Subject: Handheld surface thermometer probe

Hello,

Our service engineers check hot plates, moulds and dies with a handheld indicator. We need a type K thermocouple probe that they press by hand on a flat, solid metal surface. We expect to sell 2,000 a year.

Surfaces run up to 600 °C, with an occasional short reading at 700 °C. A reading should settle within 5 seconds and is held for 10 at most. It must not depend on how hard the user pushes, and that may be 150 N. Whatever bears on the work to sense it may press with no more than 2 N. Some surfaces lie in pockets 15 mm wide and 150 mm deep. The hand must stay at least 200 mm from the surface.

Probes get knocked about. Allow for 20 N sideways at the tip, 30 N of pull on the lead and 50 N when plugging in. The workshop is dry. The probe's metalwork must be insulated from the measuring wires.

The lead should reach an indicator 0.8 m away, yet gather itself to 400 mm or less when put down. Without the lead, the probe must fit a 400 mm drawer. The whole thing should weigh under 150 g. Our customers also want somewhere on it to write an asset number.

The indicators take the miniature flat-pin thermocouple plug to ASTM E1684: blades at 7.9 mm centres, 0.8 mm thick and 12 mm long, the positive 2.4 mm wide and the negative 3.2 mm. Some have two sockets side by side, 25 mm apart. Please use class 1 thermocouple wire to IEC 60584-1 and the colours of IEC 60584-3.

It will be built by a general instrument works that machines, presses, welds, casts and moulds in small batches, and has suppliers for cable, ceramics, rubber, springs, castings, electronics and surface treatment.

Regards,
Purchasing, test equipment

## Design

**What the brief comes down to**

The hand may push with 150 N, but the sensing point may press with only 2 N, so the two forces need separate paths. The other hard case is 20 N sideways at the end of a probe more than 200 mm long. Heat rules out plastics, resin adhesives and ordinary springs near the tip.

**1. A bare junction that springs back, beside a face that takes the push**

A rigid sheathed probe would carry the hand's force through the sensing point, and its sheath would have to warm first. A sliding tip on a separate spring would add a hot spring that must be insulated from both legs. I let the two thermocouple wires be the springs. They meet in a 0.8 mm weld bead, 2 mm ahead of a ceramic face. Pressing pushes the bead back until the face lands on the work. The bead then lies in a slit, 0.3 mm clear of its floor.

**2. The wire coils**

- Each leg is 0.4 mm wire in a coil of 2.6 mm mean diameter with 45 turns. With a shear modulus near 80 GPa, the rate is 80,000 × 0.4⁴ / (8 × 2.6³ × 45) = 0.32 N/mm.
- Two coils at 2 mm give at most 1.3 N. The bows that lead to the bead flex too, so the true force is a little lower.
- The 0.5 mm pitch leaves about 4.5 mm to solid, of which the stroke uses 2.
- The legs are KP and KN wire, class 1.

**3. Alumina tip in a steel housing**

The ceramic is 9.5 mm across and 28 mm long, and specified for 800 °C to leave a margin. Each coil stands on the floor of its own 3.3 mm cavity, with 0.8 mm of alumina between the cavities. Only the straight tails pass on, through 0.8 mm bores into a well of ceramic cement. The cement holds the tails and carries none of the push.

The stainless housing is 12.7 mm across, which enters a 15 mm pocket. Hot steel outgrows alumina and would crack a cement here, so three bands of the housing's rim are pressed into notches 0.3 mm deep. Between room temperature and 700 °C, steel outgrows alumina there by about 10⁻⁵ × 4.45 × 680 = 0.03 mm, so the bands stay engaged.

**4. The stem: 6 mm hard-drawn tube**

- The tip's face stands 223 mm ahead of the front bush. With a section modulus of 17.0 mm³, 20 N gives 20 × 223 / 17.0 = 262 MPa.
- Annealed 304 yields at about 205 MPa and would stay bent. Hard-drawn tube holds 500 MPa.
- A 5 mm tube with the same 1 mm wall would see 418 MPa, and its 3 mm bore is too small for the insulators.
- Welding the rear end would soften the tube where it works hardest, so the bush is bonded on. At the housing's neck the same load gives only 42 MPa, so that end can be laser welded.

Under 20 N the tip moves about 7 mm. The twin-bore insulator inside is therefore three lengths of 73 mm. Over 73 mm the stem bows by at most 0.3 mm, within the 0.5 mm play in the bore. Over 219 mm it bows by about 1.6 mm, and a single length would be bent.

**5. Front bush and handle**

The bush has a 16 mm flange against the handle's nose. A push on the tip and a pull on the lead both press it there: 150 N over 68 mm² is 2.2 MPa on the nylon. A knurled shank holds against twist and withdrawal.

The handle is nylon, 19 mm across and 100 mm long. The same handle in aluminium would weigh about 45 g instead of 19 g and bring the probe to the 150 g limit. A waist behind the front collar gives the finger a shoulder to push on. A silver film label takes the asset number.

**6. Lead and its anchor**

A straight lead can't both reach 0.8 m and rest within 400 mm. I use a coiled type KX cable of 42.5 turns, which holds 42.5 × π × 10.6 = 1.4 m. Its coil closes to about 180 mm.

The splices between wires and cores must carry no pull. A brass tube bridges them: it is crimped on the jacket and bonded 8 mm deep in the bush. At 30 N the bond sees 30 / (π × 5 × 8) = 0.24 MPa. Inside it the cores lie in a slack bow, so the wires can grow with heat.

**7. Plug**

A bought plug with screw terminals would need a separate clamp for the jacket. An overmoulded body grips 15 mm of jacket directly. The blades are bought contacts in the wires' alloys, so no false junction forms. They are staked on a nylon carrier that holds their pitch in the mould. If one blade takes all 50 N, its peg, 5.2 mm² at the root, sees 50 / 5.2 = 10 MPa in shear.

**Making, at 2,000 a year**

- Wires: formed on a wire former, ends upset, butt welded. The tails stay straight so that they thread.
- Housing: turned, slots milled, bands crimped after fitting.
- Stem: sawn from stock tube, faced and chamfered.
- Bush: turned from bar, knurled and drilled.
- Handle: turned from rod. Its bore is 97 mm deep at 12 mm, about eight diameters.
- Anchor: sawn from tube and tumbled, crimped in place.
- Carrier and plug body: injection moulded, with draft.
- Label: die cut.
- Bought: ceramic tip, insulators, cement, lead, blades, boot, splices and sleeves.

**Assembly**

1. Weld the housing to the stem, passivate, then bond on the bush.
2. Weld the two wires together and feed their tails through the ceramic. Fill the well, thread on the insulators and cure.
3. Slide this element down the stem and crimp the three bands.
4. Stake the blades, weld on the cores and overmould the plug.
5. Push the boot into the handle. Thread handle, anchor and sleeves on the lead, with the handle 58 mm behind its place.
6. Crimp and spot weld the splices, then shrink the sleeves. Slide the anchor over them, bond it and crimp it.
7. Put adhesive on the bush's shank and press the handle straight on. Nothing turns, so the cores don't twist.
8. Test continuity, insulation, polarity and a reading on a hot plate, then apply the label.

**Check against the brief**

| Target | Verdict |
|---|---|
| 600 °C, briefly 700 °C | To be tested: life of the wire springs when hot |
| Settles in 5 s | To be tested; the bead is 0.8 mm |
| Sensing force up to 2 N | Met: at most 1.3 N by calculation |
| Reading independent of push | To be tested at light and full push; once the face lands, the stroke alone sets the bead's force |
| 150 N push | Met when held square: carried by the ceramic's face, stem and flange; the stem would buckle only near 490 N |
| Pocket 15 × 150 mm | Met: 12.7 mm widest, for 223 mm |
| Hand 200 mm away | Met: 225 mm from face to handle |
| 20 N sideways | Stem met: 262 of 500 MPa; the ceramic's resistance to knocks to be tested |
| 30 N on the lead | Bond met: 0.24 MPa, where retaining compound holds 10 or more; grip of crimp and plug body on the jacket to be tested |
| 50 N at the plug | Met: 10 MPa in the peg, where moist nylon shears near 25 |
| Metalwork insulated | Met by layout; each probe is tested |
| Lead 0.8 m out, 400 mm at rest | Met: 1 m and about 0.3 m; return to be tested |
| 400 mm drawer | Met: about 346 mm with the boot straight |
| Under 150 g | Met: about 124 g (steel 53, handle 19, ceramics 13, lead 30, rest 9) |
| Asset number | Met: 10 × 58 mm label |
| Plug standard, sockets 25 mm apart | Met: standard blades, body under 21 mm wide |
| Class 1 wire, colours | Met for wires, specified to class 1, and colours: green lead and plug; the KX lead's class must still be specified |

**Weak spots still open**

- Held long near the top of the range, the coils creep and the bead loses height. Readings there must be brief. The loss over repeated 10 s readings must be measured before release; if too great, the coils need more turns and a longer ceramic.
- Pressed flush, a coil is 20.4 mm long against 18.0 mm solid. That is 12% in hand, where I would like 15%. A pitch of 0.52 mm, with seats 0.9 mm deeper, would give it.
- The bead leads the wires beside it by only 0.2 mm. Tilted more than about 4° along the slit, a wire touches first, so the probe must be held square. A 1.2 mm bead, in a slit 0.4 mm deeper, would lead by 0.4 mm, but may settle more slowly.
- The anchor is 5 mm across and the handle's rear hole 7 mm. If the bond fails, the rear wall will not stop it. It needs a collar about 9 mm across, not yet in the model.
- The tip is open and must stay out of liquids.

design.py (build123d, millimetres) builds the pieces and their assembly, and ends with product, the parts list, where each made piece names the folder of its shop programs. Its other words: bodies: what moves as one, the first standing still; joins: how the copies of a body hold; joints: a tree, each at 0 in the pose drawn; flexible: thin and springy; stops: copies that meet at the end of a range; springs: their two ends; cables: drawn only; order: each copy with the way it comes from, and how far; show: about six seconds of the product at work; stands: false if it is held, hung or bolted down; set: formed after fitting; along: threaded on before the wire is fixed; in_place: wound, tied or threaded where it sits; yearly: how many are made in a year; spec: the ratings, loads, sizes and flows of such a product.

FILE: design.py
"""Handheld type K surface probe with a sprung junction, a coiled lead and a miniature plug."""
from functools import cache
from math import asin, atan, cos, degrees, radians, sin, tau

from build123d import *


# Stem, tip housing and front bush; pieces lie along +x, from the tip toward the lead
STEM_D, STEM_L = 6, 204
STEM_BORE, SOCKET_D, NECK_SOCKET, BUSH_SOCKET = 4, 6.1, 5, 12
HOUSING_D, HOUSING_L, NECK_D, NECK_L, CUP_D = 12.7, 22, 9.5, 6, 10.2
CUP_L, PILOT_D, PILOT_L = 20, 9.7, 5  # the floor seats the ceramic and the pilot centres it
FUNNEL_D, PASSAGE_D, BUSH_BORE = 6.5, 3.8, 4.2  # the insulators' way widens at every joint
SLOTS, BAND_W, SLOT_W, SLOT_FLOOR, BAND_SET = 3, 1.2, 2.5, 4, 0.65
FLANGE_D, FLANGE_T, EDGE = 16, 2, 0.2
KNURL_D, KNURL_L, SHANK_D, SHANK_L, SHANK_CHAMFER = 12.1, 15, 11.9, 20, 0.5  # the knurl's crests rise to 12.4 and bite into the handle

# Sensing element
SIDE = {"positive": -1, "negative": 1}
CERAMIC_D, CERAMIC_OUT, CERAMIC_R = 9.5, 8, 0.4
CAVITY_D, WELL_D, WELL_L = 3.3, 4, 2.5  # the cavities leave a wall of 1 mm
SLIT_W, SLIT_DEPTH, OVERTRAVEL, NOTCH_W = 1.6, 2.4, 0.3, 1.5
WIRE_D, BEAD_D, BRIDGE_L, BOW_R, BOW_ANGLE, TRAVEL = 0.4, 0.8, 3.1, 0.7, 150, 2
COIL_Y, COIL_R, COIL_PITCH, COILS, BEND_R = 2, 1.3, 0.5, 45, 0.5  # pressed flush: 1.2 N from both
INSULATOR_D, INSULATOR_BORE, INSULATOR_PITCH = 3.5, 0.8, 1.4
INSULATORS, INSULATOR_L = 3, 73  # short lengths follow the stem's flex
TAIL_L, SPLICE_D, SPLICE_BORE, SPLICE_L, SLEEVE_D, SLEEVE_L = 228, 1.1, 0.65, 6, 1.4, 10

# Handle, label, boot and anchor
HANDLE_D, HANDLE_L, COLLAR_L, WAIST_D, WAIST_X, WAIST_R, GRIP_X = 19, 100, 8.5, 16, 10, 0.8, 17.5
NOSE_CHAMFER, REAR_CHAMFER = 1.5, 2
HANDLE_BORE, MOUTH_CHAMFER, REAR_WALL, REAR_HOLE = 12, 0.5, 3, 7
LABEL_X, LABEL_W = 87.5, 10
LABEL_T, LABEL_WRAP = 0.1, 350
BOOT_DS, BOOT_TIP_R, BOOT_BEND_R, BOOT_BEND = (8.6, 6.8, 6), 0.6, 35, 31
BOOT_BORE, BARB_D, BARB_NOSE, BARB_L = 3.9, 8.2, 6, 3
ANCHOR_D, ANCHOR_BORE, ANCHOR_L, ANCHOR_SOCKET_D, ANCHOR_SOCKET = 5, 4.2, 38, 5.1, 8
CRIMPS, CRIMP_ANGLE = [(11, 2, 0.55), (33.5, 6, 0.3)], 35  # place, width, depth: one stops the insulators, one grips the jacket
SLACK_X, SLACK_Z, JACKET_END = 36.5, 1.3, 41  # the cores' slack lets the wires grow with the heat

# Plug
BLADE_PITCH, BLADE_T, BLADE_L = 7.9, 0.8, 12  # miniature flat-pin thermocouple connector, ASTM E1684
BLADE_W = {"positive": 2.4, "negative": 3.2}
TANG_W, TANG_L, EYE_L, EYE_W, PEG_X = 4, 11, 3.8, 1.8, 4.5
CARRIER_X, CARRIER_L, CARRIER_W, CARRIER_END_W, CARRIER_T, CARRIER_HOLE = 1.5, 16, 13.5, 7.5, 1.5, 1
PEG_H, PEG_PLAY, HEAD_LAP, HEAD_T = 2, 0.2, 0.4, 0.5
PLUG_L, PLUG_T, CORNER_R, PLUG_EDGE, DRAFT = 23, 7.5, 0.5, 0.3, 1
PLUG_CORNERS, SCALLOP_R = [(0, 8.2), (4.4, 10.3), (19, 10), (PLUG_L, 5)], [5, 12, 6]
MARK_X, MARK_PITCH, MARK_D, MARK_DEPTH, MARK_BAR = 3.1, 10, 4, 0.4, 0.5
PIN_X, PIN_PITCH, PIN_D = 15.4, 3.8, 1.4
RIBS, RIB_X, RIB_PITCH, RIB_T, RIB_R = 5, 22.4, 2.6, 1.6, 1
RIB_W, RIB_H, RIB_STEP, WEB_T, SHEATH_D = 9.4, 7, 0.4, 1.3, 5.2
PLUG_END = RIB_X + (RIBS - 1) * RIB_PITCH + RIB_T
JACKET_START, CORE_D, CORE_ROOM, CORE_LAP = 19, 0.9, 1, 2.5

LEAD_D, CURL_D, CURL_TURNS = 4, 14.6, 42.5
CURL_LINE = [(-49, 98.5), (37, 78), (125, 65)]
PLUG_TAIL = [(-100, 68.5, 4.5), (-86.5, 73.5, 6.5), (-72, 80.5, 9), (-60, 89, 11.5)]
HANDLE_TAIL = [(126, 58, 3.2), (128, 48, 4.5), (130, 35, 6), (128.5, 21, 8.5), (124, 11, 10.5)]
PLUG_AT, PLUG_HEADING, TIP_ROLL = (-146.2, 56), 14, 20

# Places: along the probe from the handle's nose, in the tip from the ceramic's face
STEM_X = BUSH_SOCKET - FLANGE_T - STEM_L
RIM_X = STEM_X + NECK_SOCKET - NECK_L - HOUSING_L
WALL_X = HANDLE_L - REAR_WALL
ANCHOR_X = SHANK_L - ANCHOR_SOCKET
CERAMIC_L = CERAMIC_OUT + CUP_L
BEAD = Vector(BEAD_D / 2 - TRAVEL, 0, 0)
LEG_L = (COIL_Y - COIL_R - BRIDGE_L - BOW_R * sin(radians(BOW_ANGLE))) / cos(radians(BOW_ANGLE)) - BEND_R
COIL_X = BEAD.X + BOW_R * (1 - cos(radians(BOW_ANGLE))) + (LEG_L + BEND_R) * sin(radians(BOW_ANGLE))
COIL_TURNS = COILS - 2 * atan(BEND_R / COIL_R) / tau  # the tail leaves in the bow's plane
SEAT_X = COIL_X + COIL_TURNS * COIL_PITCH + WIRE_D / 2
PROBE = Pos(0, 0, HANDLE_D / 2) * Rot(0, degrees(asin((HANDLE_D - HOUSING_D) / 2 / RIM_X)), 0)
TIP = PROBE * Pos(RIM_X - CERAMIC_OUT, 0, 0) * Rot(TIP_ROLL, 0, 0)
PLUG = Pos(*PLUG_AT, PLUG_T / 2) * Rot(0, 0, PLUG_HEADING)
AXIS = PROBE.x_axis.direction


def at(frame, *point):
    return (frame * Pos(*point)).position


def rims(part, d):
    """The round edges of that diameter, from front to rear."""
    return part.edges().filter_by(GeomType.CIRCLE).filter_by(lambda edge: abs(2 * edge.radius - d) < 0.01).sort_by(Axis.X)


def make_stem():
    with BuildPart() as stem:
        with BuildSketch(Plane.YZ):
            Circle(STEM_D / 2)
            Circle(STEM_BORE / 2, mode=Mode.SUBTRACT)
        extrude(amount=STEM_L)
        chamfer(rims(stem, STEM_D), EDGE)
    return stem.part


def chords(distance, roll=0):
    """All that lies beyond a chord at that distance from the axis, at each of the housing's slots."""
    with BuildSketch() as beyond:
        with PolarLocations(distance, SLOTS, start_angle=180 - roll):
            Rectangle(HOUSING_D / 4, HOUSING_D, align=(Align.MIN, Align.CENTER))
    return beyond.sketch


def housing_blank():
    with BuildPart() as housing:
        with BuildSketch(Plane.YZ):
            Circle(HOUSING_D / 2)
        extrude(amount=HOUSING_L)
        with BuildSketch(Plane.YZ.offset(HOUSING_L)):
            Circle(NECK_D / 2)
        extrude(amount=NECK_L)
        chamfer([*rims(housing, HOUSING_D), rims(housing, NECK_D)[-1]], EDGE)
        with Locations(-Plane.YZ):
            CounterBoreHole(PILOT_D / 2, CUP_D / 2, CUP_L - PILOT_L, CUP_L)
        with Locations(-Plane.YZ.offset(CUP_L)):
            CounterSinkHole(PASSAGE_D / 2, FUNNEL_D / 2, counter_sink_angle=90)
        with Locations(Plane.YZ.offset(HOUSING_L + NECK_L)):
            Hole(SOCKET_D / 2, NECK_SOCKET)
        with BuildSketch(Plane.YZ.offset(BAND_W)):  # the slots free three bands at the rim
            add(chords(SLOT_FLOOR))
        extrude(amount=SLOT_W, mode=Mode.SUBTRACT)
    return housing.part


def make_tip_housing():  # its bands are pressed flat into the ceramic's notches, by jaws that close on a stop
    with BuildPart() as housing:
        add(housing_blank())
        for d, mode in (CUP_D, Mode.ADD), (HOUSING_D, Mode.SUBTRACT):
            with BuildSketch(Plane.YZ):
                Circle(d / 2)
                add(chords(d / 2 - BAND_SET), mode=Mode.INTERSECT)
            extrude(amount=BAND_W, mode=mode)
    return housing.part


def make_front_bush():
    with BuildPart() as bush:
        for d, length in (FLANGE_D, -FLANGE_T), (KNURL_D, KNURL_L), (SHANK_D, SHANK_L):
            with BuildSketch(Plane.YZ):
                Circle(d / 2)
            extrude(amount=length)
        chamfer(rims(bush, FLANGE_D)[0], EDGE)
        chamfer(rims(bush, SHANK_D)[-1], SHANK_CHAMFER)
        with Locations(-Plane.YZ.offset(-FLANGE_T)):
            CounterBoreHole(BUSH_BORE / 2, SOCKET_D / 2, BUSH_SOCKET)
        with Locations(Plane.YZ.offset(SHANK_L)):
            Hole(ANCHOR_SOCKET_D / 2, ANCHOR_SOCKET)
    return bush.part


def make_handle():
    r, waist = HANDLE_D / 2, (WAIST_X, WAIST_D / 2)
    with BuildPart() as handle:
        with BuildSketch() as profile:
            Polygon((0, 0), (HANDLE_L, 0), (HANDLE_L, r), (GRIP_X, r), waist, (COLLAR_L, r), (0, r), align=None)
            fillet(profile.vertices().sort_by_distance(waist)[0], WAIST_R)
        revolve(axis=Axis.X)
        chamfer(rims(handle, HANDLE_D)[0], NOSE_CHAMFER)
        chamfer(rims(handle, HANDLE_D)[-1], REAR_CHAMFER)
        with Locations(-Plane.YZ):
            CounterBoreHole(REAR_HOLE / 2, HANDLE_BORE / 2, WALL_X)
        chamfer(rims(handle, HANDLE_BORE)[0], MOUTH_CHAMFER)
    return handle.part


def make_label():
    with BuildPart() as label:
        with BuildSketch(Plane.XZ):
            with Locations((0, -HANDLE_D / 2)):
                Rectangle(LABEL_W, LABEL_T, align=(Align.MIN, Align.MAX))
        revolve(axis=Axis.X, revolution_arc=LABEL_WRAP)
    return label.part


def boot_line():
    """The boot's centre line behind the handle, as the lead bends it."""
    with BuildLine() as line:
        JernArc((0, 0), (1, 0), BOOT_BEND_R, BOOT_BEND)
    return line.edge()


def make_boot():
    line = boot_line()
    with BuildPart() as boot:
        for share, d in zip((0, 0.5, 1), BOOT_DS):
            with BuildSketch(Plane(line @ share, x_dir=(0, 0, 1), z_dir=line % share)):
                Circle(d / 2)
        loft()
        fillet(boot.edges().sort_by_distance(line @ 0)[-1], BOOT_TIP_R)
        with BuildSketch(Plane.YZ):
            Circle(BOOT_BORE / 2)
        sweep(path=line, mode=Mode.SUBTRACT)
        with BuildSketch():  # the barb is pushed in from behind and catches inside the rear wall
            Polygon((0, BOOT_BORE / 2), (0, REAR_HOLE / 2), (-REAR_WALL, REAR_HOLE / 2), (-REAR_WALL, BARB_D / 2),
                    (-REAR_WALL - BARB_L, BARB_NOSE / 2), (-REAR_WALL - BARB_L, BOOT_BORE / 2), align=None)
        revolve(axis=Axis.X)
    return boot.part


def make_ceramic_tip():
    with BuildPart() as ceramic:
        with BuildSketch(Plane.YZ):
            Circle(CERAMIC_D / 2)
            with GridLocations(INSULATOR_PITCH, 0, 2, 1):
                Circle(INSULATOR_BORE / 2, mode=Mode.SUBTRACT)
        extrude(amount=CERAMIC_L)
        fillet(rims(ceramic, CERAMIC_D), CERAMIC_R)
        with Locations(Plane.YZ), Locations((COIL_Y, BEND_R), (-COIL_Y, -BEND_R)):  # their floors seat the coils and keep the cement out
            Hole(CAVITY_D / 2, SEAT_X)
        with Locations(Plane.YZ.offset(CERAMIC_L)):
            Hole(WELL_D / 2, WELL_L)
        with BuildSketch():  # bead and bows sink into a slit, so that the face takes the hand's force
            Rectangle(BEAD_D + OVERTRAVEL, CERAMIC_D, align=(Align.MIN, Align.CENTER))
            with GridLocations(0, CERAMIC_D, 1, 2):
                Rectangle(SLIT_DEPTH, CERAMIC_D - 2 * COIL_Y, align=(Align.MIN, Align.CENTER))
        extrude(amount=SLIT_W / 2, both=True, mode=Mode.SUBTRACT)
        with BuildSketch(Plane.YZ.offset(CERAMIC_OUT + BAND_W / 2)):  # notches for the bands, against pull and twist
            add(chords(CUP_D / 2 - BAND_SET, TIP_ROLL))
        extrude(amount=NOTCH_W / 2, both=True, mode=Mode.SUBTRACT)
    return ceramic.part


@cache
def wire_path():
    """Centre line of a sensing wire: bridge, bow, leg, coil and tail. Both wires have this shape, half a turn apart."""
    with BuildLine() as path:
        bridge = Line(BEAD, BEAD + (0, BRIDGE_L, 0))
        bow = JernArc(bridge @ 1, bridge % 1, BOW_R, -BOW_ANGLE)
        leg = Line(bow @ 1, bow @ 1 + bow % 1 * LEG_L)
        TangentArc(leg @ 1, leg @ 1 + (leg % 1 + (0, 0, 1)) * BEND_R, tangent=leg % 1)
        top = Plane((COIL_X, COIL_Y, BEND_R), x_dir=(0, -1, 0), z_dir=(1, 0, 0))
        coil = top * Edge.make_helix(COIL_PITCH, COIL_PITCH * COIL_TURNS, COIL_R, lefthand=True)
        add(coil)
        bend = TangentArc(coil @ 1, coil @ 1 + (coil % 1 + (1, 0, 0)) * BEND_R, tangent=coil % 1)
        Line(bend @ 1, bend @ 1 + (TAIL_L, 0, 0))
    return path.wire()


@cache
def sensing_wire():
    butt = Plane(BEAD, z_dir=(0, 1, 0))
    with BuildPart() as wire:
        with BuildSketch(butt):
            Circle(WIRE_D / 2)
        sweep(path=wire_path())
        with BuildSketch(butt):  # its upset end is half of the weld bead
            Circle(BEAD_D / 2)
        extrude(amount=BEAD_D / 2)
    return wire.part


def make_positive_wire():
    return sensing_wire()


def make_negative_wire():
    return sensing_wire()


def make_cement():  # fills the ceramic's open well, and holds the tails so that the coils stay on their seats
    with BuildPart() as cement:
        with BuildSketch(Plane.YZ):
            Circle(WELL_D / 2)
            with GridLocations(INSULATOR_PITCH, 0, 2, 1):
                Circle(WIRE_D / 2, mode=Mode.SUBTRACT)
        extrude(amount=-WELL_L)
    return cement.part


def make_insulator():
    with BuildPart() as insulator:
        with BuildSketch(Plane.YZ):
            Circle(INSULATOR_D / 2)
            with GridLocations(INSULATOR_PITCH, 0, 2, 1):
                Circle(INSULATOR_BORE / 2, mode=Mode.SUBTRACT)
        extrude(amount=INSULATOR_L)
    return insulator.part


def make_splice():  # a plain tube, drawn with its bore closed on the wire by the crimp
    with BuildPart() as splice:
        Cylinder(SPLICE_D / 2, SPLICE_L, rotation=(0, 90, 0))
        with Locations(Plane.YZ.offset(SPLICE_L / 2)):
            CounterBoreHole(WIRE_D / 2, SPLICE_BORE / 2, SPLICE_L / 2)
    return splice.part


def make_splice_sleeve():  # drawn straight; it shrinks down past both ends of the splice, which locks it
    with BuildPart() as sleeve:
        with BuildSketch(Plane.YZ):
            Circle(SLEEVE_D / 2)
            Circle(SPLICE_D / 2, mode=Mode.SUBTRACT)
        extrude(amount=SLEEVE_L / 2, both=True)
    return sleeve.part


def anchor_blank():
    with BuildPart() as anchor:
        with BuildSketch(Plane.YZ):
            Circle(ANCHOR_D / 2)
            Circle(ANCHOR_BORE / 2, mode=Mode.SUBTRACT)
        extrude(amount=ANCHOR_L)
    return anchor.part


def make_cable_anchor():  # bridges the splices: the lead's pull, push and twist pass from its crimp into the bush
    with BuildPart() as anchor:
        add(anchor_blank())
        for d, mode in (ANCHOR_BORE, Mode.ADD), (ANCHOR_D, Mode.SUBTRACT):
            with BuildSketch():
                for x, width, depth in CRIMPS:
                    with Locations((x, -d / 2)):
                        Trapezoid(width, depth, CRIMP_ANGLE, align=(Align.CENTER, Align.MIN))
            revolve(axis=Axis.X, mode=mode)
    return anchor.part


def blade_outline(pole):
    with BuildSketch() as outline:
        with Locations(((TANG_L - BLADE_L) / 2, 0)):
            SlotOverall(BLADE_L + TANG_L, BLADE_W[pole])
        Rectangle(TANG_L, TANG_W, align=(Align.MIN, Align.CENTER))  # its shoulders lie flush in the plug's face
        with Locations((PEG_X, 0)):
            SlotOverall(EYE_L, EYE_W, mode=Mode.SUBTRACT)
    return outline.face()


def blade(pole):
    with BuildPart() as part:
        extrude(blade_outline(pole), BLADE_T / 2, both=True)
    return part.part


def make_positive_blade():
    return blade("positive")


def make_negative_blade():
    return blade("negative")


def carrier_blank():  # its pegs take the plugging force; the pins of the plug's mould enter its holes and clamp it
    with BuildPart() as carrier:
        with BuildSketch(Plane((CARRIER_X, 0, -BLADE_T / 2 - CARRIER_T))) as plate:
            Polygon((0, -CARRIER_W / 2), (CARRIER_L, -CARRIER_END_W / 2), (CARRIER_L, CARRIER_END_W / 2), (0, CARRIER_W / 2), align=None)
            fillet(plate.vertices(), CORNER_R)
        extrude(amount=CARRIER_T, taper=DRAFT)
        with BuildSketch(Plane((PEG_X, 0, -BLADE_T / 2))), GridLocations(0, BLADE_PITCH, 1, 2):
            SlotOverall(EYE_L - PEG_PLAY, EYE_W - PEG_PLAY)
        extrude(amount=PEG_H)
        with Locations((PIN_X, 0)), GridLocations(0, PIN_PITCH, 1, 2):
            Hole(CARRIER_HOLE / 2)
    return carrier.part


def make_blade_carrier():  # its pegs are heat-staked: they fill the blades' eyes and spread into heads
    with BuildPart() as carrier:
        add(carrier_blank())
        for lap, height, mode in (0, PEG_H, Mode.SUBTRACT), (0, -BLADE_T, Mode.ADD), (HEAD_LAP, HEAD_T, Mode.ADD):
            with BuildSketch(Plane((PEG_X, 0, BLADE_T / 2))), GridLocations(0, BLADE_PITCH, 1, 2):
                SlotOverall(EYE_L + 2 * lap, EYE_W + 2 * lap)
            extrude(amount=height, mode=mode)
    return carrier.part


def core_route(side):
    """A core in the plug: welded on its blade, it passes between the mould's two pins into the jacket."""
    z = BLADE_T / 2 + CORE_D / 4
    return [(TANG_L - CORE_LAP, side * BLADE_PITCH / 2, z), (PIN_X, side * CORE_D / 2, z), (JACKET_START, side * CORE_D / 2, z)]


def splice_route(side):
    """A core in the anchor: out of its splice and sleeve, through a bow of slack, into the jacket."""
    x, y, nose = (wire_path() @ 1).X, side * INSULATOR_PITCH / 2, CERAMIC_OUT - RIM_X
    return [(x, y), (x + SLEEVE_L / 2, y), (nose + SLACK_X, y, SLACK_Z), (nose + JACKET_END, side * CORE_D / 2)]


def plug_shape():
    """The plug's outside, as the mould forms it."""
    with BuildPart() as plug:
        with BuildSketch() as outline:
            with BuildLine():
                Line((0, 0), PLUG_CORNERS[0])
                for start, end, radius in zip(PLUG_CORNERS, PLUG_CORNERS[1:], SCALLOP_R):
                    RadiusArc(start, end, -radius)
                Line(PLUG_CORNERS[-1], (PLUG_L, 0))
                mirror(about=Plane.XZ)
            make_face()
            fillet(outline.vertices().filter_by(lambda corner: abs(corner.Y) > CORNER_R), CORNER_R)
        extrude(amount=PLUG_T / 2, dir=(0, 0, 1))
        draft(plug.faces().filter_by(Plane.XY, reverse=True), Plane.XY, DRAFT)
        fillet(plug.edges().group_by(Axis.Z)[-1], PLUG_EDGE)
        for n in range(RIBS):  # the tail's ribs, tied by webs that lie flat and upright in turn
            x, width, height = RIB_X + n * RIB_PITCH + RIB_T / 2, RIB_W - n * RIB_STEP, RIB_H - n * RIB_STEP / 2
            with BuildPart() as rib:
                with BuildSketch(Plane((x, 0, 0))):
                    Rectangle(RIB_T, width)
                extrude(amount=height / 2, taper=DRAFT)
                fillet(rib.edges().filter_by(Axis.X).group_by(Axis.Z)[-1], RIB_R)
                fillet(rib.edges().filter_by(Axis.X, reverse=True).filter_by(lambda edge: edge.center().Z > PLUG_EDGE), EDGE)
            if n:
                web_w, web_h = (width - RIB_STEP, WEB_T) if n % 2 else (WEB_T, height - RIB_STEP)
                with BuildSketch(Plane((x - RIB_PITCH / 2, 0, 0))):
                    Rectangle(RIB_PITCH, web_w)
                extrude(amount=web_h / 2, taper=DRAFT)
        mirror(about=Plane.XY)  # the underside is like the top, without the polarity signs
        with BuildSketch(Plane.YZ.offset(RIB_X)):
            Circle(SHEATH_D / 2)
        extrude(amount=PLUG_END - RIB_T / 2 - RIB_X)
        with Locations((PIN_X, 0)), GridLocations(0, PIN_PITCH, 1, 2):
            Hole(PIN_D / 2)
        with BuildSketch(Plane((MARK_X, 0, PLUG_T / 2))):  # the polarity signs stand in round recesses
            with GridLocations(0, MARK_PITCH, 1, 2):
                Circle(MARK_D / 2)
                Rectangle(MARK_BAR, MARK_D, mode=Mode.SUBTRACT)
            with Locations((0, SIDE["positive"] * MARK_PITCH / 2)):
                Rectangle(MARK_D, MARK_BAR, mode=Mode.SUBTRACT)
        extrude(amount=-MARK_DEPTH, mode=Mode.SUBTRACT)
    return plug.part


def plug_insert():
    """What lies in the plug's mould: carrier, blades, cores and the jacket's end."""
    with BuildPart() as insert:
        with BuildSketch(Plane.YZ.offset(JACKET_START)):
            Circle(LEAD_D / 2)
        extrude(amount=PLUG_END)
        add(make_blade_carrier())
        for pole, side in SIDE.items():
            add(Pos(0, side * BLADE_PITCH / 2) * blade(pole))
            weld, pins, jacket = core_route(side)
            with BuildLine() as core:
                Spline(weld, pins, tangents=[(1, 0), (1, 0)])
                Line(pins, jacket)
            with BuildSketch(Plane(weld, z_dir=(1, 0, 0))):
                Circle(CORE_ROOM / 2)
            sweep(path=core.wire())
    return insert.part


def make_plug_body():
    with BuildPart() as body:
        add(plug_shape())
        add(plug_insert(), mode=Mode.SUBTRACT)
    return body.part

def make_coiled_lead():
    line, steps, r = Edge.make_three_point_arc(*CURL_LINE), round(8 * CURL_TURNS), (CURL_D - LEAD_D) / 2
    up, curl = Vector(0, 0, 1), []
    for share in (n / steps for n in range(1, steps + 1)):  # a left-handed helix
        turn = share * CURL_TURNS * tau
        curl.append(line @ share + up * (CURL_D / 2 + r * cos(turn)) + up.cross(line % share) * r * sin(turn))
    with BuildPart() as lead:
        with BuildLine():
            plug = Line(at(PLUG, JACKET_START, 0), at(PLUG, PLUG_END, 0))
            boot = PROBE * Pos(HANDLE_L, 0, 0) * boot_line()
            free = Spline(plug @ 1, *PLUG_TAIL, *curl, *HANDLE_TAIL, boot @ 1, tangents=[plug % 1, -(boot % 1)], tangent_scalars=[1, 1])
            handle = Line(boot @ 0, at(PROBE, JACKET_END, 0))
        with BuildSketch(plug ^ 0):
            Circle(LEAD_D / 2)
        spans = round(CURL_TURNS)
        sweep(path=Wire([plug, *(free.trim(n / spans, (n + 1) / spans) for n in range(spans)), boot, handle]))
    return lead.part


if __name__ == "__main__":
    legs = TIP * Rot(180, 0, 0), TIP
    splices = [leg * Pos(wire_path() @ 1) for leg in legs]
    assembly = Compound(children=[
        PROBE * make_handle(),  # Handle-1
        PROBE * make_front_bush(),  # Front bush-1
        PROBE * Pos(STEM_X, 0, 0) * make_stem(),  # Stem-1
        PROBE * Pos(RIM_X, 0, 0) * make_tip_housing(),  # Tip housing-1
        TIP * make_ceramic_tip(),  # Ceramic tip-1
        legs[0] * make_positive_wire(),  # Positive wire-1
        legs[1] * make_negative_wire(),  # Negative wire-1
        TIP * Pos(CERAMIC_L, 0, 0) * make_cement(),  # Cement-1
        *[TIP * Pos(CERAMIC_L + n * INSULATOR_L, 0, 0) * make_insulator() for n in range(INSULATORS)],  # Insulator
        *[place * make_splice() for place in splices],  # Splice
        *[place * make_splice_sleeve() for place in splices],  # Splice sleeve
        PROBE * Pos(ANCHOR_X, 0, 0) * make_cable_anchor(),  # Cable anchor-1
        PROBE * Pos(HANDLE_L, 0, 0) * make_boot(),  # Boot-1
        PROBE * Pos(LABEL_X, 0, 0) * make_label(),  # Label-1
        Location() * make_coiled_lead(),  # Coiled lead-1
        PLUG * make_plug_body(),  # Plug body-1
        PLUG * make_blade_carrier(),  # Blade carrier-1
        PLUG * Pos(0, -BLADE_PITCH / 2, 0) * make_positive_blade(),  # Positive blade-1
        PLUG * Pos(0, BLADE_PITCH / 2, 0) * make_negative_blade(),  # Negative blade-1
    ])

STAINLESS = {"material": "stainless steel 304", "finish": "stainless steel"}
# The wires are made of their "stock", a matched type K pair of 41 uV/K, and never of steel.
KP = {"stock": "type KP thermocouple wire, NiCr10, IEC 60584-1 class 1", "material": "stainless steel 316"}
KN = {"stock": "type KN thermocouple wire, NiAlMnSi, IEC 60584-1 class 1", "material": "stainless steel 430"}
CORE_FINISH = {"positive": "green plastic", "negative": "white plastic"}  # IEC 60584-3
WIRES, BLADES = ["Positive wire-1", "Negative wire-1"], ["Positive blade-1", "Negative blade-1"]

product = {
    "name": "Handheld type K surface probe",
    "yearly": 2000,
    "pieces": {
        "Handle": {"folder": "handle", "material": "PA6", "finish": "black plastic"},
        "Front bush": {"folder": "front_bush", **STAINLESS},
        "Stem": {"folder": "stem", "stock": "hard-drawn tube, 500 MPa at yield", **STAINLESS},
        "Tip housing": {"folder": "tip_housing", **STAINLESS, "set": True},
        "Positive wire": {"folder": "positive_wire", **KP, "finish": "#787670 metal", "flexible": True},
        "Negative wire": {"folder": "negative_wire", **KN, "finish": "#787670 metal", "flexible": True},
        "Cable anchor": {"folder": "cable_anchor", "material": "brass C260", "finish": "brass", "set": True},
        "Blade carrier": {"folder": "blade_carrier", "material": "PA6", "finish": "black plastic", "set": True},
        "Plug body": {"folder": "plug_body", "material": "TPU", "finish": "#1c9c68 plastic"},
        "Label": {"folder": "label", "material": "PET", "finish": "#d8dadc plastic", "flexible": True},
        "Positive blade": {"bought": "miniature thermocouple contact, ASTM E1684, type KP", "material": "nickel alloy NiCr10", "finish": "#bdb6a4 metal"},
        "Negative blade": {"bought": "miniature thermocouple contact, ASTM E1684, type KN", "material": "nickel alloy NiAlMnSi", "finish": "#bdb6a4 metal"},
        "Boot": {"bought": "sleeved grommet for 4 mm cable, 7 mm hole, 3 mm wall", "material": "rubber EPDM", "finish": "black rubber"},
        "Ceramic tip": {"bought": "twin-bore alumina tip 9.5 x 28, fired to size", "material": "ceramic", "finish": "white ceramic", "grams": 5.8},
        "Insulator": {"bought": "twin-bore alumina tube 3.5 x 73, bores 0.8", "material": "ceramic", "finish": "white ceramic", "grams": 2.3},
        "Cement": {"bought": "high-temperature ceramic potting cement, insulating, 1200 C", "material": "ceramic cement", "finish": "white ceramic"},
        "Splice": {"bought": "nickel crimp tube 1.1 x 6, bore 0.65", "material": "nickel", "finish": "nickel"},
        "Splice sleeve": {"bought": "heat-shrink sleeve 1.5/0.5 x 10, thin wall", "material": "polyolefin", "finish": "black plastic"},
        "Coiled lead": {"bought": "retractile thermocouple cable, type KX, 2 x 0.22 mm2, 4 mm jacket", "material": "TPU",
                        "finish": "#009c62 plastic", "grams": 30},
    },
    # Only the wires' bows and coils move, not their tails; the plug moves freely on its lead, which stretches to 1 m
    "bodies": {"probe": [], "junction": WIRES},
    "joins": [
        ["Tip housing-1", "Stem-1", "weld"],  # laser, round the neck; then passivated
        ["Front bush-1", "Stem-1", "glue"],  # retaining compound, against the socket's floor; without heat the tube stays hard
        ["Front bush-1", "Handle-1", "press"],  # on the knurl
        ["Front bush-1", "Handle-1", "glue"],  # seals and locks the shank
        [*WIRES, "weld"],  # capacitor-discharge butt weld: the measuring junction
        ["Tip housing-1", "Ceramic tip-1", "crimp"],
        *[["Cement-1", copy, "glue"] for copy in ("Ceramic tip-1", "Insulator-1")],
        *[[f"Splice sleeve-{n}", f"Splice-{n}", "press"] for n in (1, 2)],  # shrunk on
        ["Cable anchor-1", "Front bush-1", "glue"],  # retaining compound
        ["Cable anchor-1", "Coiled lead-1", "crimp"],
        ["Boot-1", "Handle-1", "snap"],
        ["Boot-1", "Coiled lead-1", "press"],
        ["Label-1", "Handle-1", "glue"],
        *[["Blade carrier-1", copy, "stake"] for copy in BLADES],
        *[["Plug body-1", copy, "overmould"] for copy in ("Blade carrier-1", *BLADES, "Coiled lead-1")],
    ],
    "joints": [{"name": "stroke", "type": "slide", "on": "probe", "moves": "junction", "at": TIP.position, "axis": AXIS,
                "range": [0, TRAVEL + OVERTRAVEL]}],  # flat work lands on the ceramic's face before the bead reaches the web
    "stops": [{"joint": "stroke", "at": TRAVEL + OVERTRAVEL, "between": ["Positive wire-1", "Ceramic tip-1"]}],
    # Each wire is its own spring, seated on its cavity's floor, free at rest and loaded by the work.
    "springs": [{"copy": copy, "from": ["probe", at(TIP, SEAT_X, side * COIL_Y)], "to": ["junction", at(TIP, BEAD.X, side * COIL_Y)]}
                for copy, side in zip(WIRES, SIDE.values())],
    "cables": [  # the two cores run unbroken from blade to splice, but are drawn only outside the jacket
        {"d": CORE_D, "finish": CORE_FINISH[pole], "through": [["probe", at(frame, point), frame.x_axis.direction] for point in route(side)]}
        for frame, route in ((PLUG, core_route), (TIP, splice_route)) for pole, side in SIDE.items()],
    "order": [
        {"put": ["Stem-1"]},
        {"put": ["Tip housing-1"], "from": -AXIS, "travel": 10},
        {"put": ["Front bush-1"], "from": AXIS, "travel": 15},
        {"group": "couple", "steps": [
            {"put": ["Positive wire-1"]},
            {"put": ["Negative wire-1"], "from": TIP.y_axis.direction, "travel": 10}]},
        {"group": "element", "steps": [
            {"put": ["Ceramic tip-1"]},
            {"put": ["@couple"], "from": -AXIS, "travel": 260},
            {"put": ["Cement-1"], "in_place": "poured"},  # struck off flush; it cures on the bench, with the first insulator against it
            *[{"put": [f"Insulator-{n + 1}"], "from": AXIS, "travel": 230} for n in range(INSULATORS)]]},
        {"put": ["@element"], "from": -AXIS, "travel": 250},  # dry, down to the cup's floor; then the bands are pressed in
        {"group": "lead", "steps": [
            {"put": ["Blade carrier-1"]},
            {"put": BLADES, "from": [0, 0, 1], "travel": 10},
            {"put": ["Coiled lead-1"], "from": PLUG.x_axis.direction, "travel": 20},  # its cores are welded on the blades
            {"put": ["Plug body-1"], "from": [0, 0, 1], "travel": 10}]},  # moulded in place, not put on
        {"group": "handle", "steps": [
            {"put": ["Handle-1"]},
            {"put": ["Boot-1"], "from": AXIS, "travel": 10}]},
        # Handle, anchor and sleeves are already threaded on the lead; the handle waits 58 back on its straight tail
        {"put": ["@lead"], "from": AXIS, "travel": 20},
        *[{"put": [f"{piece}-{n}"], "path": [AXIS * 8.5, [0, 0, 20]]} for n in (1, 2) for piece in ("Splice", "Splice sleeve")],
        {"put": ["Cable anchor-1"], "along": "Coiled lead-1"},  # over the splices into the bush, then crimped in the open
        {"put": ["@handle"], "along": "Coiled lead-1"},  # pressed straight on, between forks at the flange and the rear face
        {"put": ["Label-1"], "in_place": "wound"},
    ],
    "show": [{"move": {"stroke": to}, "seconds": 1} for to in (TRAVEL, TRAVEL, 0) * 2],
    "stands": False,
    "spec": {"work": [{"drive": "stroke", "by": "hand", "out": "stroke", "travel": TRAVEL}],
             "loads": [{"on": "Ceramic tip-1", "newtons": 150, "way": AXIS}, {"on": "Tip housing-1", "newtons": 20, "way": [0, 1, 0]},
                       {"on": "Cable anchor-1", "newtons": 30, "way": AXIS}, {"on": "Positive blade-1", "newtons": 50, "way": PLUG.x_axis.direction}],
             "hot": {"Ceramic tip-1": 800}},
}
